**Background**

A maker of recirculating chillers needs a brazed plate heat exchanger. It passes heat from a tool's coolant loop to facility water, and the two liquids must never mix. The fitter connects four hoses, fills and vents both circuits, and starts the pumps. The unit is sealed for life and replaced if it leaks. It sits in a mid-priced chiller, so cost matters, but a leak costs more than the unit.

**Goals**

- Pass 12 kW at a mean temperature difference of 6 K, with clean water at 3.5 m³/h in the coolant circuit and 1.5 m³/h in the facility circuit.
- Lose no more than 1 bar in either circuit at those flows.
- Work at 8 bar and stay tight at 12 bar, with the other circuit empty.
- Let each circuit be drained by hand, without tools, leaving no more than 100 ml.

**Constraints**

- Volume: 20,000 a year.
- Room: 200 mm between the two connection ends, 90 mm wide and 170 mm high, with drains closed. Hoses and hands have free space beyond both ends.
- Mass: 3.5 kg at most, empty.
- Mounting: it stands upright in a strap and has no brackets.
- Connections: male ISO 228 threads with flat ends for washers, G3/4 for coolant and G3/8 for facility water. The G3/4 union nuts measure 30 mm across flats. Hoses are flexible, so the places of the connections on the two ends are free.
- Handling: each connection takes 15 Nm, in tightening or bending, without leaking.
- Liquids: water, or water with up to 30% glycol, at 5 to 90 °C. Ammonia, chlorides and ultrapure water are kept out.
- Dirt: a 1 mm strainer sits upstream, and whatever passes it must pass the unit.

# The design

## What the duty asks of the surface

12 kW at 6 K needs 2,000 W/K. Thin plates in a steep herringbone should reach about 3,950 W/m²K with clean water, an estimate still to be tested. That calls for at least 0.51 m². I aim higher, because glycol lowers the coefficient.

The load cases are:

- 12 bar in one circuit with the other empty
- 15 Nm on a port
- 1 bar between the inlet and outlet of one circuit

## Sixty plates, two passes

| Choice | Taken | Alternative at the brief's limits | Why it loses |
|---|---|---|---|
| Flow path | Two passes | One pass, 68 plates, the most that 200 mm holds | Slower channels give about 10 kW. A plate filling the full height and width recovers the duty but brings the unit to about 4 kg |
| Pressing depth | 2 mm | 3 mm, 47 plates at most | Only about 12 kW even in the full room, with nothing left for glycol |
| Filler | Copper | Nickel alloy | Its resistance to ultrapure water and ammonia isn't needed here |
| Rear cover | 4 mm, filling the last skirt | 1.5 mm | The rim would stand 2.4 mm proud, in the path of the G3/4 nut |

The plates measure 78 × 150 mm at the root of the skirt. Sixty at 2.3 mm pitch make 138 mm and 59 channels: 30 for coolant and 29 for facility water. Of the plates, 58 have liquid on both sides. Each offers about 0.011 m², so the surface is 58 × 0.011 = 0.64 m².

Plate 31 is the divider. Its two upper holes stay unpunched, so each circuit goes down one half of the pack, crosses through a lower gallery and rises in the other half. With 1 bar across it, each 19 mm blank sees 0.75 × 0.1 × (9.5 / 0.3)² = 75 MPa, below yield. Coolant takes 15 channels each way. Facility water enters at the rear and takes 14 down and 15 up, against the coolant in both halves. All four ports therefore sit high, two on each end, and the lower galleries are free for drains.

## One pressing that seals, spaces and sorts the flow

Every second plate is turned half a turn in its plane. The ribs, at 67° to the long axis, then cross and are brazed where they touch. There is one crossing per 45 mm², so 12 bar puts 1.2 × 45 = 54 N on each.

The lands round the holes lie at crest height along one long side and at groove height along the other. Where two lands meet, the braze shuts the gallery off from that gap. Where they stand apart, a 4 mm mouth lets liquid in. The turned stack thus sorts the two circuits without separate seals.

The skirt leans 8.5°. Nested skirts lie 2.3 × sin 8.5° = 0.34 mm apart, which is 0.30 mm of steel plus 0.04 mm of copper foil. They overlap by at least 1.5 mm, five sheet thicknesses.

A plate laid the wrong way round would ruin the unit, so each channel plate has a nick in one end of its skirt. The nicks must alternate along the stack. The divider's nick is 8 mm out of line.

## The dry rooms under the covers

The outermost plates touch the flat covers only on one side's lands and along their ribs. The other lands stand 2 mm off. Three spacer rings carry a gallery across that room to a port or drain. A disc shuts the fourth place.

A round spacer would hold the land but leave the corner between land and skirt unsupported when a hose pulls on the port. The spacers therefore fill the corner out to the skirt's bend. Each is 1.95 mm thick, with 0.05 mm of foil.

The rear cover ends 0.1 mm above the last rim. A 30 mm nut reaches 17.3 mm from its axis at the corners, and the rim begins 15.6 mm away, so the nut passes over it.

## Ports and drains

The large port narrows from 19 to 16 mm so that its spigot fits an 18 mm hole. At 3.5 m³/h the speed there is 4.8 m/s. The small port's 10.5 mm bore also gives 4.8 m/s at 1.5 m³/h.

Each drain is an M8 × 1 plug with a knurled head (knurl not drawn yet). Its shoulder stops on the floor of the boss, so tightening can't change the squeeze of the O-ring, which seals radially in a 12.5 mm bore.

## Materials and processes at 20,000 units

| Pieces | Material | Process | What it asks of the shape |
|---|---|---|---|
| 60 plates | 304, 0.3 mm, with 0.04 mm copper foil | Press, trim, pierce | Rounded ribs, open skirt, one form for all four kinds |
| 2 covers | 304, 1.5 and 4 mm | Blank and pierce | Round corners, wide webs |
| 3 rings, 1 disc | 304, 1.95 mm | Stamp; half-shear the disc's peg | Flat, even thickness |
| 11 loose foils | Copper, 0.05 mm | Blank | Outline of the joint |
| 4 ports, 2 drain bosses | 304 | Turn from bar | Thread relief on the ports, flat seat, locating spigot |
| 2 drain plugs | Brass C360, nickel-plated | Turn from bar | Relief before the shoulder |
| Label | PET | Die-cut | Round corners |

At 1.2 million plates a year, the start, channel, divider and closing plates share one forming die. Only the punches differ, plus a level trim for the closing plate. The ribs stretch the sheet by 26%, which thins it to 0.3 / 1.26 = 0.24 mm, so the strip must be annealed.

The two 10 × 1.5 EPDM O-rings are bought.

## Order of assembly

1. Degrease the metal pieces.
2. Tack fittings and spacers to their covers, with foils between, in a jig that squares the spacers' corners.
3. Lay the last two foils on the front cover's spacers, then the start plate over its spigots. Stack the rest, turning every second plate, and check the nicks.
4. Add the rear cover, weight the pack and braze it in vacuum near 1,120 °C.
5. Fit O-rings, plugs and label. None would survive the furnace.
6. Pressure-test, then leak-test between the circuits and to the air.

## Check against the brief

| Target | Verdict |
|---|---|
| 12 kW at 6 K | To be tested; estimate 3,950 × 0.64 × 6 = 15 kW |
| 1 bar loss | Not shown; ports (a head of 0.12 bar in each), galleries, ribs and intruding spigots must be summed, then tested |
| 8 bar, tight at 12 | To be tested; estimate about 170 MPa at the rib crossings at 12 bar, with point peaks of about 215 MPa, just over the 205 MPa yield of annealed 304, which falls to about 170 MPa at 90 °C. An elastic-plastic sum with 0.24 mm ribs and the gallery rims must show that it holds, or the strip must be thicker |
| 15 Nm on a port | To be tested; bending puts about 32 MPa in the small collar's braze, but the plate behind it is the weaker place; the bending of the 1.5 mm front cover must be worked out, and the cover thickened if it yields |
| No mixing, sealed for life | Not shown; one sheet or a 3 mm ring of braze parts the liquids. Fatigue must be worked out for cycles that the buyer has yet to state |
| Venting | To be tested; the ports sit high, but the flow must sweep out air above their bores |
| Draining | To be tested, as is opening by hand; about 11 mm × 78 mm × 2 mm × 30 channels = 50 ml lies below the drain hole, and more clings between the plates |
| Room | Met: 180.7 × 80.5 × 152.5 mm over the closed plugs, within 200 × 90 × 170 |
| Mass | Met: plates 2.0, covers 0.5, fittings and spacers 0.2, copper 0.3, together about 3 kg of the 3.5 allowed |
| Strap, no brackets | Met: no brackets, and 93 mm of height is left for the strap between nuts and drain bosses |
| Threads | Met: G3/4 and G3/8, flat ends |
| 5 to 90 °C, water and glycol | Met by the materials; the EPDM rings set the limit, at 120 °C |
| 1 mm grains | Met: 2 mm remains where a rib crosses a furrow |
| Cost | Not costed; to be worked out before release |

These weak spots stay open:

- 30% glycol takes roughly a sixth of the duty, which leaves almost no margin over 12 kW.
- The port speeds use up part of the pressure allowance. If the loss passes 1 bar, the throats must widen.
- Both small ports share a 6.6 mm spigot, sized for the rear cover. At the front it reaches 2.7 mm past the start plate, into the mouth of the first facility-water channel, and leaves a 2.6 mm ring round itself. The front drain boss's 7 mm spigot crosses the whole mouth of the first coolant channel in the same way.
- The block can't be opened, so dirt can only be flushed out.

design.py (build123d, millimetres) builds the pieces and their assembly, and ends with product, the parts list, where each made piece names the folder of its shop programs. Its other words: bodies: what moves as one, the first standing still; joins: how the copies of a body hold; joints: a tree, each at 0 in the pose drawn; holds_by: the pair that keeps a setting, or hand, or load; stops: copies that meet at the end of a range; order: each copy with the way it comes from, and how far; show: about six seconds of the product at work; comes_out: pulls right out; part_of: the larger machine; yearly: how many are made in a year; spec: the ratings, loads, sizes and flows of such a product.

FILE: design.py
from functools import cache
from itertools import pairwise
from math import cos, radians, sin, sqrt, tan

from build123d import *


# Plates: X across, Y along, Z from the front cover to the rear
PLATES = 60
FIRST_PASS = 30  # plates ahead of the pass divider
SHEET, DEPTH = 0.3, 2  # strip and pressing depth
PLATE_FOIL, FOIL = 0.04, 0.05  # copper filler: pressed with each plate, and laid loose in the flat joints
PITCH = DEPTH + SHEET
PACK = PLATES * PITCH
LENGTH, WIDTH, CORNER = 150, 78, 10  # at the root of the skirt
LEAN = 8.5  # nested skirts leave 0.04 for the foil
SKIRT_SIDE, SKIRT_END, SKIRT_R = 7, 8.5, 0.6
JOG_FROM, JOG_TO = 57, 60  # where the skirt deepens
NOTCH_L, NOTCH_H = 4.5, 0.4  # its edge dips just before that
REAR_RIM = SKIRT_END - PITCH  # the last skirt ends level with the one before it
MARK_W, MARK_DEPTH, MARK_R = 3, 1, 0.5  # a nick in one end tells which way round a plate lies in the stack
CHANNEL_MARK, BLIND_MARK = 24, 16  # its place along X
FORM_DEPTH = 11  # the skirt before trimming
HOLE_X, HOLE_Y = 22, 60
GALLERY_D, LAND_D = 19, 25
RIBS, RIB_PITCH = 18, 6.2  # grooves that run out at a long side
RIB_SLANT = 23  # a chevron of 67 degrees to the flow
RIB_FLANK, RIB_R = 46, 0.9  # slope and inside radius
RIB_STUB = 6  # length of the ribs between two lands
RIB_STEP = RIB_PITCH * cos(radians(RIB_SLANT))
RIB_FLAT = RIB_STEP / 2 - DEPTH / tan(radians(RIB_FLANK)) - (2 * RIB_R + SHEET) * tan(radians(RIB_FLANK / 2))
RIB_FOOT = RIB_STEP - RIB_FLAT

# Covers, spacers and label
COVER = 1.5
REAR_COVER, REAR_INSET = 4, 0.5  # the rear cover fills the last skirt to its rim
LARGE_SEAT, SMALL_SEAT = 18, 14  # holes for the spigots, in covers and end plates alike
BRAZE_GAP = 0.1  # round a spigot in its punched hole; the flat of the collar seals
SPACER = DEPTH - FOIL
SPACER_D, SPACER_INSET = LAND_D - 1, 0.7  # clear of the ribs, and out to the skirt's bend
SPACER_BACK_X, SPACER_BACK_Y, SPACER_R = 10.5, 2.5, 1.5  # how far its corner reaches back past the hole
PEG_H = 0.6
LABEL_W, LABEL_H, LABEL_R, LABEL_T, LABEL_Y = 68, 44, 2, 0.1, 10

# Fittings: Z = 0 on the cover. The ports seal with a flat washer on their end
LARGE_D, LARGE_PITCH, LARGE_BORE, LARGE_COLLAR = 26.44, 1.814, 19, 27.5  # ISO 228 G3/4 A
SMALL_D, SMALL_PITCH, SMALL_BORE, SMALL_COLLAR = 16.66, 1.337, 10.5, 19  # ISO 228 G3/8 A
PORT_H, COLLAR_H = 14, 1.5
LEAD_IN, UNDERCUT = 0.65, 0.7  # of a thread, in pitches
RELIEF_H, EDGE = 2, 0.3
LARGE_THROAT = 16  # the bore inside the spigot
LARGE_SPIGOT = COVER + 2 * SHEET + EDGE  # centres the start plate
SMALL_SPIGOT = REAR_COVER + PITCH + EDGE  # centres a spacer ring and the start or closing plate
BOSS_D, BOSS_H = 19.5, 7.5
DRAIN_D, DRAIN_PITCH = 8, 1  # M8 x 1
RECESS_D, RECESS_H = 12.5, 4.5  # the bore that the O-ring seals in
MOUTH_H, MOUTH_ANGLE = 1.3, 20  # leads the O-ring in
MOUTH_D = RECESS_D + 2 * MOUTH_H * tan(radians(MOUTH_ANGLE))
RING_BORE, RING_CORD = 10, 1.5
GROOVE_D, GROOVE_W, GROOVE_Z = 10.3, 2, 2  # stretches the O-ring 3% and squeezes it 26%
GLAND_D = RECESS_D - 0.1  # the plug's neck
HEAD_D, HEAD_H, HEAD_EDGE, HEAD_GAP = 15.5, 10, 0.4, 1
HEAD_Z = RECESS_H + HEAD_GAP
SHANK_H, RELIEF_D = 10, DRAIN_D - 2 * UNDERCUT * DRAIN_PITCH
BOSS_SPIGOT = SHANK_H + RECESS_H - BOSS_H  # carries the thread to the plug's tip

# Places on a cover; the large ports' side is -X
LARGE_AT, SMALL_AT = (-HOLE_X, HOLE_Y), (HOLE_X, HOLE_Y)
DRAIN_AT, REAR_DRAIN_AT = (-HOLE_X, -HOLE_Y), (HOLE_X, -HOLE_Y)
FRONT_SEATS = {LARGE_AT: LARGE_SEAT, SMALL_AT: SMALL_SEAT, DRAIN_AT: SMALL_SEAT}
REAR_SEATS = {LARGE_AT: LARGE_SEAT, SMALL_AT: SMALL_SEAT, REAR_DRAIN_AT: SMALL_SEAT}
START_HOLES = FRONT_SEATS | {REAR_DRAIN_AT: SMALL_SEAT}
CHANNEL_HOLES = dict.fromkeys(START_HOLES, GALLERY_D)
BLIND_HOLES = dict.fromkeys((DRAIN_AT, REAR_DRAIN_AT), GALLERY_D)
CLOSING_HOLES = {(-x, -y): d for (x, y), d in REAR_SEATS.items()}  # this plate lies turned round
MIDDLE = LENGTH / 2 + SKIRT_END * tan(radians(LEAN))
FRONT, REAR = -COVER - FOIL, PACK + REAR_COVER  # the covers' outer faces
PLUG_SEAT = FOIL + BOSS_H - RECESS_H  # above its cover
UP, DOWN = (Align.CENTER, Align.CENTER, Align.MIN), (Align.CENTER, Align.CENTER, Align.MAX)


def rib_lines(side):
    """Middle and length of each groove (side -1) or ridge (side 1) of half a plate; they stop short of the lands."""
    way = Vector(side * cos(radians(RIB_SLANT)), -sin(radians(RIB_SLANT)))
    rise, clear = WIDTH / 2 * tan(radians(RIB_SLANT)), (LAND_D + RIB_FOOT) / 2
    for k in range(-RIBS, RIBS):
        at_edge = (k + (side < 0) / 2) * RIB_PITCH
        apex, stops = Vector(0, at_edge + rise), [-RIB_FOOT]
        if abs(apex.Y) > LENGTH / 2 + RIB_PITCH:
            continue
        for y in (-HOLE_Y, HOLE_Y):
            hole = Vector(side * HOLE_X, y) - apex
            if (miss := abs(hole.cross(way).Z)) < clear:
                stops += [hole.dot(way) + s * sqrt(clear**2 - miss**2) for s in (-1, 1)]
        if abs(at_edge) < RIBS * RIB_PITCH / 2:
            stops.append(WIDTH / 2 + 2 * RIB_FOOT)
        elif abs(apex.Y) > HOLE_Y:
            stops[1:] = [RIB_STUB]
        yield from ((apex + way * (a + b) / 2, b - a) for a, b in zip(stops[::2], stops[1::2]))


@cache
def rib(length, tip_r, root_r):
    """A rounded rib along Y with round ends, standing on Z = 0."""
    with BuildPart() as bead:
        with BuildSketch(Plane.XZ.offset(-length / 2)) as section:
            with BuildLine():
                tip = JernArc((RIB_FLAT / 2, DEPTH), (1, 0), tip_r, -RIB_FLANK)
                root = JernArc((RIB_FOOT / 2, 0), (-1, 0), root_r, -RIB_FLANK)
                Line(tip @ 1, root @ 1)
                Polyline(root @ 0, (0, 0), (0, DEPTH), tip @ 0)
            make_face()
        extrude(amount=length, dir=(0, -1, 0))
        revolve(section.sketch, Axis((0, length / 2), (0, 0, 1)), 180)
        add(bead.part, rotation=(0, 0, 180))
    return bead.part


def half_field(side, skin):
    """Grooves sunk between high lands (side -1), or ridges raised between low lands (side 1)."""
    lands = Plane.XY.offset(skin + DEPTH * (side > 0))
    radii = (RIB_R + SHEET - skin, RIB_R + skin)[::side]
    turn = Rot(Z=90 - side * RIB_SLANT) * Rot(Y=180 * (side > 0))
    ribs = [lands * Pos(middle) * turn * rib(length, *radii) for middle, length in rib_lines(side)]
    with BuildPart() as half:
        with BuildSketch(lands):
            Rectangle(2 * WIDTH, 2 * LENGTH)
        extrude(amount=FORM_DEPTH)
        add(ribs, mode=Mode.ADD if side > 0 else Mode.SUBTRACT)
        split(bisect_by=Plane.YZ, keep=Keep.TOP if side > 0 else Keep.BOTTOM)
    return half.part


@cache
def plate_form(skin):
    """All that lies behind a plate's front face (skin 0) or its rear face (skin SHEET)."""
    halves = [half_field(side, skin) for side in (-1, 1)]
    flare = FORM_DEPTH * tan(radians(LEAN)) - skin / cos(radians(LEAN))
    with BuildPart() as form:
        add(halves)
        with BuildSketch(-Plane.XY.offset(FORM_DEPTH)):
            RectangleRounded(WIDTH + 2 * flare, LENGTH + 2 * flare, CORNER + flare)
        extrude(amount=FORM_DEPTH + 1, taper=LEAN, mode=Mode.INTERSECT)
        skirt = form.faces().filter_by(lambda f: abs(f.normal_at().Z + sin(radians(LEAN))) < 0.001)
        fillet(skirt.edges().filter_by_position(Axis.Z, -1, PITCH + SHEET), SKIRT_R + SHEET - skin)
    return form.part


def beyond_rim(level=False):
    """All that lies past the skirt's trimmed edge."""
    jogged = [(0, SKIRT_SIDE), (JOG_FROM - NOTCH_L, SKIRT_SIDE), (JOG_FROM, SKIRT_SIDE - NOTCH_H), (JOG_TO, SKIRT_END), (LENGTH, SKIRT_END)]
    rim = [(0, REAR_RIM), (LENGTH, REAR_RIM)] if level else jogged
    with BuildPart() as beyond:
        with BuildSketch(Plane.YZ):
            Polygon(*rim, (LENGTH, 2 * FORM_DEPTH), (0, 2 * FORM_DEPTH), align=None)
            mirror(about=Plane.YZ)
        extrude(amount=WIDTH, both=True)
    return beyond.part


@cache
def pressing():
    """Every plate as it leaves the forming die. The foil pressed onto its rear face melts into the joints and isn't drawn"""
    front, rear = plate_form(0), plate_form(SHEET)
    with BuildPart() as tray:
        add(front)
        add(rear, mode=Mode.SUBTRACT)
    return tray.part


def pierced_plate(holes, mark=None, level=False):
    tray, offcut = pressing(), beyond_rim(level)
    with BuildPart() as scrap:
        add(offcut)
        for spot, d in holes.items():
            with Locations(spot):
                Cylinder(d / 2, 2 * FORM_DEPTH)
        if mark:
            with BuildSketch(Plane.XZ.offset(-LENGTH / 2)), Locations((mark, SKIRT_END)):
                RectangleRounded(MARK_W, 2 * MARK_DEPTH, MARK_R)
            extrude(amount=-CORNER)
    with BuildPart() as plate:
        add(tray)
        add(scrap.part, mode=Mode.SUBTRACT)
    return plate.part


def make_start_plate():
    """Its holes fit the front cover's spigots and the spacer disc's peg"""
    return pierced_plate(START_HOLES)


def make_channel_plate():
    return pierced_plate(CHANNEL_HOLES, CHANNEL_MARK)


def make_blind_plate():
    """Pierced at one end only: the pass divider"""
    return pierced_plate(BLIND_HOLES, BLIND_MARK)


def make_closing_plate():
    """Trimmed level, just under the rear cover's face. Its holes fit that cover's spigots"""
    return pierced_plate(CLOSING_HOLES, level=True)


def cover(thickness, inset, seats):
    with BuildPart() as plate:
        with BuildSketch():
            RectangleRounded(WIDTH - 2 * inset, LENGTH - 2 * inset, CORNER - inset)
        extrude(amount=thickness)
        for spot, d in seats.items():
            with Locations(spot):
                Hole(d / 2)
    return plate.part


def make_front_cover():
    return cover(COVER, 0, FRONT_SEATS)


def make_cover_foil():
    return cover(FOIL, 0, FRONT_SEATS)


def make_rear_cover():
    return cover(REAR_COVER, REAR_INSET, REAR_SEATS)


def spacer_outline():
    """The land round an upper gallery and the whole corner beyond it, about the gallery's axis."""
    with BuildSketch() as outline:
        with Locations((-HOLE_X, -HOLE_Y)):
            RectangleRounded(WIDTH - 2 * SPACER_INSET, LENGTH - 2 * SPACER_INSET, CORNER - SPACER_INSET)
        with Locations((-SPACER_BACK_X, -SPACER_BACK_Y)):
            Rectangle(WIDTH, WIDTH, align=Align.MIN, mode=Mode.INTERSECT)
        Circle(SPACER_D / 2)
        fillet(outline.vertices().sort_by_distance((WIDTH, WIDTH))[2:], SPACER_R)
    return outline.sketch


def spacer_ring(thickness):
    outline = spacer_outline()
    with BuildPart() as ring:
        extrude(outline, thickness)
        Hole(SMALL_SEAT / 2)
    return ring.part


def make_spacer_ring():
    """Carries a gallery across the dry room under a cover, and ties the cover's corner to the skirt"""
    return spacer_ring(SPACER)


def make_spacer_foil():
    return spacer_ring(FOIL)


def make_spacer_disc():
    """Shuts a gallery and backs its corner; a half-sheared peg centres it in the start plate"""
    outline = spacer_outline()
    with BuildPart() as disc:
        extrude(outline, SPACER)
        Cylinder(SMALL_SEAT / 2 - BRAZE_GAP, PEG_H, align=DOWN)
        with Locations((0, 0, SPACER)):
            Hole(SMALL_SEAT / 2 - BRAZE_GAP, PEG_H)
    return disc.part


def foil_washer(collar, seat):
    """The filler under a fitting's collar"""
    with BuildPart() as washer:
        Cylinder(collar / 2, FOIL, align=UP)
        Hole(seat / 2)
    return washer.part


def make_large_foil():
    return foil_washer(LARGE_COLLAR, LARGE_SEAT)


def make_small_foil():
    return foil_washer(SMALL_COLLAR, SMALL_SEAT)


def port(d, pitch, bore, throat, collar, seat, spigot):
    with BuildPart() as nipple:
        with Locations((0, 0, PORT_H)):
            Cylinder(d / 2, PORT_H - COLLAR_H - RELIEF_H, align=DOWN)
        chamfer(nipple.edges().sort_by(Axis.Z)[-1], LEAD_IN * pitch)
        Cylinder(d / 2 - UNDERCUT * pitch, COLLAR_H + RELIEF_H, align=UP)  # lets a nut run on to the collar
        Cylinder(collar / 2, COLLAR_H, align=UP)
        Cylinder(seat / 2 - BRAZE_GAP, spigot, align=DOWN)
        chamfer(nipple.edges().sort_by(Axis.Z)[0], EDGE)
        with BuildSketch(Plane.XZ):
            Polygon((0, -spigot), (throat / 2, -spigot), (throat / 2, COLLAR_H), (bore / 2, COLLAR_H + RELIEF_H),
                    (bore / 2, PORT_H - EDGE), (bore / 2 + EDGE, PORT_H), (0, PORT_H), align=None)
        revolve(axis=Axis.Z, mode=Mode.SUBTRACT)
    return nipple.part


def make_large_port():
    return port(LARGE_D, LARGE_PITCH, LARGE_BORE, LARGE_THROAT, LARGE_COLLAR, LARGE_SEAT, LARGE_SPIGOT)


def make_small_port():
    return port(SMALL_D, SMALL_PITCH, SMALL_BORE, SMALL_BORE, SMALL_COLLAR, SMALL_SEAT, SMALL_SPIGOT)


def make_drain_boss():
    with BuildPart() as boss:
        Cylinder(BOSS_D / 2, BOSS_H, align=UP)
        Cylinder(SMALL_SEAT / 2 - BRAZE_GAP, BOSS_SPIGOT, align=DOWN)
        chamfer([boss.edges().sort_by(Axis.Z)[end] for end in (0, -1)], EDGE)
        with Locations((0, 0, BOSS_H)):
            CounterBoreHole(DRAIN_D / 2, RECESS_D / 2, RECESS_H)
            Cone(RECESS_D / 2, MOUTH_D / 2, MOUTH_H, align=DOWN, mode=Mode.SUBTRACT)
    return boss.part


def make_drain_plug():
    """Z = 0 is the shoulder that stops on the floor of the boss's recess. The head's knurl isn't drawn"""
    with BuildPart() as plug:
        with Locations((0, 0, HEAD_Z)):
            Cylinder(HEAD_D / 2, HEAD_H, align=UP)
        chamfer(plug.edges().filter_by(GeomType.CIRCLE), HEAD_EDGE)
        Cylinder(GLAND_D / 2, HEAD_Z, align=UP)
        chamfer(plug.edges().sort_by(Axis.Z)[0], EDGE)
        with Locations((0, 0, GROOVE_Z)):
            Cylinder(HEAD_D / 2, GROOVE_W, mode=Mode.SUBTRACT)
            Cylinder(GROOVE_D / 2, GROOVE_W)
        Cylinder(RELIEF_D / 2, RELIEF_H, align=DOWN)
        with Locations((0, 0, -RELIEF_H)):
            Cylinder(DRAIN_D / 2, SHANK_H - RELIEF_H, align=DOWN)
        chamfer(plug.edges().sort_by(Axis.Z)[0], LEAD_IN * DRAIN_PITCH)
    return plug.part


def make_o_ring():
    """Drawn round, as it is before it is fitted"""
    with BuildPart() as ring:
        Torus((RING_BORE + RING_CORD) / 2, RING_CORD / 2)
    return ring.part


def make_label():
    with BuildPart() as label:
        with BuildSketch():
            RectangleRounded(LABEL_W, LABEL_H, LABEL_R)
        extrude(amount=LABEL_T)
    return label.part


def at(depth, spot=(0, 0), forward=False):
    """A place in the standing pack, so deep behind the first plate's crests."""
    return Pos(0, 0, MIDDLE) * Plane.YZ.location * Pos(*spot, depth) * Rot(Y=180 * forward)


def stacked(k):
    return at(k * PITCH) * Rot(Z=180 * (k % 2))


def flipped(depth, thickness):
    """A spacer or its foil, turned over for the lower corner."""
    return at(depth + thickness, REAR_DRAIN_AT) * Rot(X=180)


def point(depth, spot):
    return list(at(depth, spot).position)


if __name__ == "__main__":
    channel, ring, spacer_foil = make_channel_plate(), make_spacer_ring(), make_spacer_foil()
    large, small, large_foil, small_foil = make_large_port(), make_small_port(), make_large_foil(), make_small_foil()
    boss, plug, o_ring = make_drain_boss(), make_drain_plug(), make_o_ring()
    large_seats = [at(FRONT, LARGE_AT, forward=True), at(REAR, LARGE_AT)]
    small_seats = [at(FRONT, SMALL_AT, forward=True), at(REAR, SMALL_AT)]
    drain_seats = [at(FRONT, DRAIN_AT, forward=True), at(REAR, REAR_DRAIN_AT)]  # one for each circuit
    assembly = Compound(children=[
        at(FRONT) * make_front_cover(),  # Front cover-1
        at(-FOIL) * make_cover_foil(),  # Cover foil-1
        stacked(0) * make_start_plate(),  # Start plate-1
        *[stacked(k) * channel for k in range(1, PLATES - 1) if k != FIRST_PASS],  # Channel plate
        stacked(FIRST_PASS) * make_blind_plate(),  # Blind plate-1
        stacked(PLATES - 1) * make_closing_plate(),  # Closing plate-1
        at(PACK) * make_rear_cover(),  # Rear cover-1
        *[place * ring for place in (at(0, SMALL_AT), at(PACK - DEPTH, SMALL_AT), flipped(PACK - DEPTH, SPACER))],  # Spacer ring
        flipped(0, SPACER) * make_spacer_disc(),  # Spacer disc-1
        *[place * spacer_foil for depth in (SPACER, PACK - FOIL) for place in (at(depth, SMALL_AT), flipped(depth, FOIL))],  # Spacer foil
        *[seat * large_foil for seat in large_seats],  # Large foil
        *[seat * small_foil for seat in small_seats + drain_seats],  # Small foil
        *[seat * Pos(Z=FOIL) * large for seat in large_seats],  # Large port
        *[seat * Pos(Z=FOIL) * small for seat in small_seats],  # Small port
        *[seat * Pos(Z=FOIL) * boss for seat in drain_seats],  # Drain boss
        *[seat * Pos(Z=PLUG_SEAT) * plug for seat in drain_seats],  # Drain plug
        *[seat * Pos(Z=PLUG_SEAT + GROOVE_Z) * o_ring for seat in drain_seats],  # O-ring
        at(FRONT, (0, LABEL_Y), forward=True) * make_label(),  # Label-1
    ])

STEEL, COPPER, BRASS = "stainless steel 304", "copper", "brass C360"
STACK = ["Start plate-1", *(f"Channel plate-{n + 1}" for n in range(PLATES - 3)), "Closing plate-1"]
STACK.insert(FIRST_PASS, "Blind plate-1")
# Each fitting and spacer, with its foil
FRONT_FITTINGS = {"Large port-1": "Large foil-1", "Small port-1": "Small foil-1", "Drain boss-1": "Small foil-3"}
REAR_FITTINGS = {"Large port-2": "Large foil-2", "Small port-2": "Small foil-2", "Drain boss-2": "Small foil-4"}
FRONT_SPACERS = {"Spacer ring-1": "Spacer foil-1", "Spacer disc-1": "Spacer foil-2"}
REAR_SPACERS = {"Spacer ring-2": "Spacer foil-3", "Spacer ring-3": "Spacer foil-4"}
LAYERS = [
    ["Front cover-1", "Cover foil-1", *STACK, "Rear cover-1"],
    *[[*pair, "Front cover-1"] for pair in FRONT_FITTINGS.items()],
    *[[*pair, "Rear cover-1"] for pair in REAR_FITTINGS.items()],
    *[["Cover foil-1", *pair, STACK[0]] for pair in FRONT_SPACERS.items()],
    *[[STACK[-1], *pair, "Rear cover-1"] for pair in REAR_SPACERS.items()],
]
FROM_FRONT, FROM_REAR = {"from": [-1, 0, 0], "travel": 20}, {"from": [1, 0, 0], "travel": 20}
FRONT_END, REAR_END = FRONT - PORT_H, REAR + PORT_H
BAR = 10
UNSCREWED = 360 * SHANK_H / DRAIN_PITCH

product = {
    "name": "Brazed plate heat exchanger, 60 plates, two passes",
    "yearly": 20000,
    "part_of": "recirculating chiller",
    "pieces": {
        # The plates aren't plated: their "finish" is the foil that is pressed with them and wets them in the furnace
        "Start plate": {"folder": "start_plate", "material": STEEL, "finish": "copper"},
        "Channel plate": {"folder": "channel_plate", "material": STEEL, "finish": "copper"},
        "Blind plate": {"folder": "blind_plate", "material": STEEL, "finish": "copper"},
        "Closing plate": {"folder": "closing_plate", "material": STEEL, "finish": "copper"},
        "Front cover": {"folder": "front_cover", "material": STEEL, "finish": "stainless steel"},
        "Rear cover": {"folder": "rear_cover", "material": STEEL, "finish": "stainless steel"},
        "Spacer ring": {"folder": "spacer_ring", "material": STEEL, "finish": "stainless steel"},
        "Spacer disc": {"folder": "spacer_disc", "material": STEEL, "finish": "stainless steel"},
        "Cover foil": {"folder": "cover_foil", "material": COPPER, "finish": "copper"},
        "Spacer foil": {"folder": "spacer_foil", "material": COPPER, "finish": "copper"},
        "Large foil": {"folder": "large_foil", "material": COPPER, "finish": "copper"},
        "Small foil": {"folder": "small_foil", "material": COPPER, "finish": "copper"},
        "Large port": {"folder": "large_port", "material": STEEL, "finish": "stainless steel", "threads": [
            {"male": True, "d": LARGE_D, "pitch": LARGE_PITCH, "from": [0, 0, PORT_H], "to": [0, 0, COLLAR_H + RELIEF_H]}]},
        "Small port": {"folder": "small_port", "material": STEEL, "finish": "stainless steel", "threads": [
            {"male": True, "d": SMALL_D, "pitch": SMALL_PITCH, "from": [0, 0, PORT_H], "to": [0, 0, COLLAR_H + RELIEF_H]}]},
        "Drain boss": {"folder": "drain_boss", "material": STEEL, "finish": "stainless steel", "threads": [
            {"male": False, "d": DRAIN_D, "pitch": DRAIN_PITCH, "from": [0, 0, BOSS_H - RECESS_H], "to": [0, 0, -BOSS_SPIGOT]}]},
        "Drain plug": {"folder": "drain_plug", "material": BRASS, "finish": "nickel", "threads": [
            {"male": True, "d": DRAIN_D, "pitch": DRAIN_PITCH, "from": [0, 0, -RELIEF_H], "to": [0, 0, -SHANK_H]}]},
        "O-ring": {"bought": f"ORING {RING_BORE}x{RING_CORD}", "material": "rubber EPDM", "finish": "black rubber"},
        "Label": {"folder": "label", "material": "PET", "finish": "#b4b8b8 plastic"},
    },
    "bodies": {"pack": ["Front cover-1"], "plug": ["Drain plug-1", "O-ring-1"], "rear plug": ["Drain plug-2", "O-ring-2"]},
    # One vacuum braze, under a weight. The loose foils are drawn as they are laid in
    # Fittings and spacers are tacked to their covers in a jig that squares the spacers' corners; only the braze is listed
    "joins": [
        *[[a, b, "braze"] for layers in LAYERS for a, b in pairwise(layers)],
        ["Label-1", "Front cover-1", "glue"],  # self-adhesive
    ],
    # Hand-tight on its shoulder; the O-ring's friction keeps a plug from shaking loose
    "joints": [
        {"name": "drain", "type": "screw", "on": "pack", "moves": "plug", "at": point(FRONT - PLUG_SEAT, DRAIN_AT), "axis": [-1, 0, 0],
         "pitch": DRAIN_PITCH, "range": [0, UNSCREWED], "comes_out": True, "holds_by": ["O-ring-1", "Drain boss-1"]},
        {"name": "rear drain", "type": "screw", "on": "pack", "moves": "rear plug", "at": point(REAR + PLUG_SEAT, REAR_DRAIN_AT), "axis": [1, 0, 0],
         "pitch": DRAIN_PITCH, "range": [0, UNSCREWED], "comes_out": True, "holds_by": ["O-ring-2", "Drain boss-2"]}],
    "stops": [{"joint": "drain", "at": 0, "between": ["Drain plug-1", "Drain boss-1"]},
              {"joint": "rear drain", "at": 0, "between": ["Drain plug-2", "Drain boss-2"]}],
    "order": [
        {"group": "rear", "steps": [
            {"put": ["Rear cover-1"]},
            {"put": [*REAR_FITTINGS.values()], **FROM_REAR},
            {"put": [*REAR_FITTINGS], **FROM_REAR},
            {"put": [*REAR_SPACERS.values()], **FROM_FRONT},
            {"put": [*REAR_SPACERS], **FROM_FRONT}]},
        {"group": "brazed", "steps": [
            {"put": ["Front cover-1"]},
            {"put": [*FRONT_FITTINGS.values()], **FROM_FRONT},
            {"put": [*FRONT_FITTINGS], **FROM_FRONT},
            {"put": ["Cover foil-1"], **FROM_REAR},
            {"put": [*FRONT_SPACERS], **FROM_REAR},
            {"put": [*FRONT_SPACERS.values()], **FROM_REAR},
            *[{"put": [plate], **FROM_REAR} for plate in STACK],  # each with its foil; the nicks must alternate
            {"put": ["@rear"], **FROM_REAR}]},
        {"put": ["@brazed"]},
        {"group": "plug", "steps": [{"put": ["Drain plug-1"]}, {"put": ["O-ring-1"], **FROM_REAR}]},
        {"put": ["@plug"], **FROM_FRONT},  # screwed in
        {"group": "rear plug", "steps": [{"put": ["Drain plug-2"]}, {"put": ["O-ring-2"], **FROM_FRONT}]},
        {"put": ["@rear plug"], **FROM_REAR},
        {"put": ["Label-1"], **FROM_FRONT},
    ],
    "show": [{"move": {"drain": UNSCREWED, "rear drain": UNSCREWED}, "seconds": 3}, {"move": {"drain": 0, "rear drain": 0}, "seconds": 3}],
    # 0.64 m2 between 30 and 29 channels. Each circuit runs down one half of the pack and up the other, against the other
    # circuit. Watts is the heat passed between clean water at 10 C, at 3.6 and 1.5 m3/h (5 m/s in the ports) and a mean
    # difference of 6 K; at 2.4 and 1.2 m3/h it takes 7.1 K, and 8.5 K with 30% glycol in the large circuit
    "spec": {
        "size": [180.5, 80.5, 152.5], "grams": 2900, "bar": BAR, "watts": 15000, "range_c": [5, 120], "meets": ["water", "water-glycol"],
        "wetted": [*dict.fromkeys(copy for layers in LAYERS for copy in layers), "Drain plug-1", "Drain plug-2", "O-ring-1", "O-ring-2"],
        "mates": [["Large port-1", "G3/4"], ["Large port-2", "G3/4"], ["Small port-1", "G3/8"], ["Small port-2", "G3/8"]],  # ISO 228
        "loads": [{"in": copy, "bar": BAR} for copy in ("Channel plate-2", "Large port-1", "Small port-1", "Drain boss-1")],
        "flows": [  # bore: the largest particle that must pass between two plates
            {"of": "water", "bar": BAR, "in": point(FRONT_END + 2, LARGE_AT), "out": point(REAR_END - 2, LARGE_AT), "bore": 1},
            {"of": "water", "bar": BAR, "in": point(REAR_END - 2, SMALL_AT), "out": point(FRONT_END + 2, SMALL_AT), "bore": 1}],
    },
}
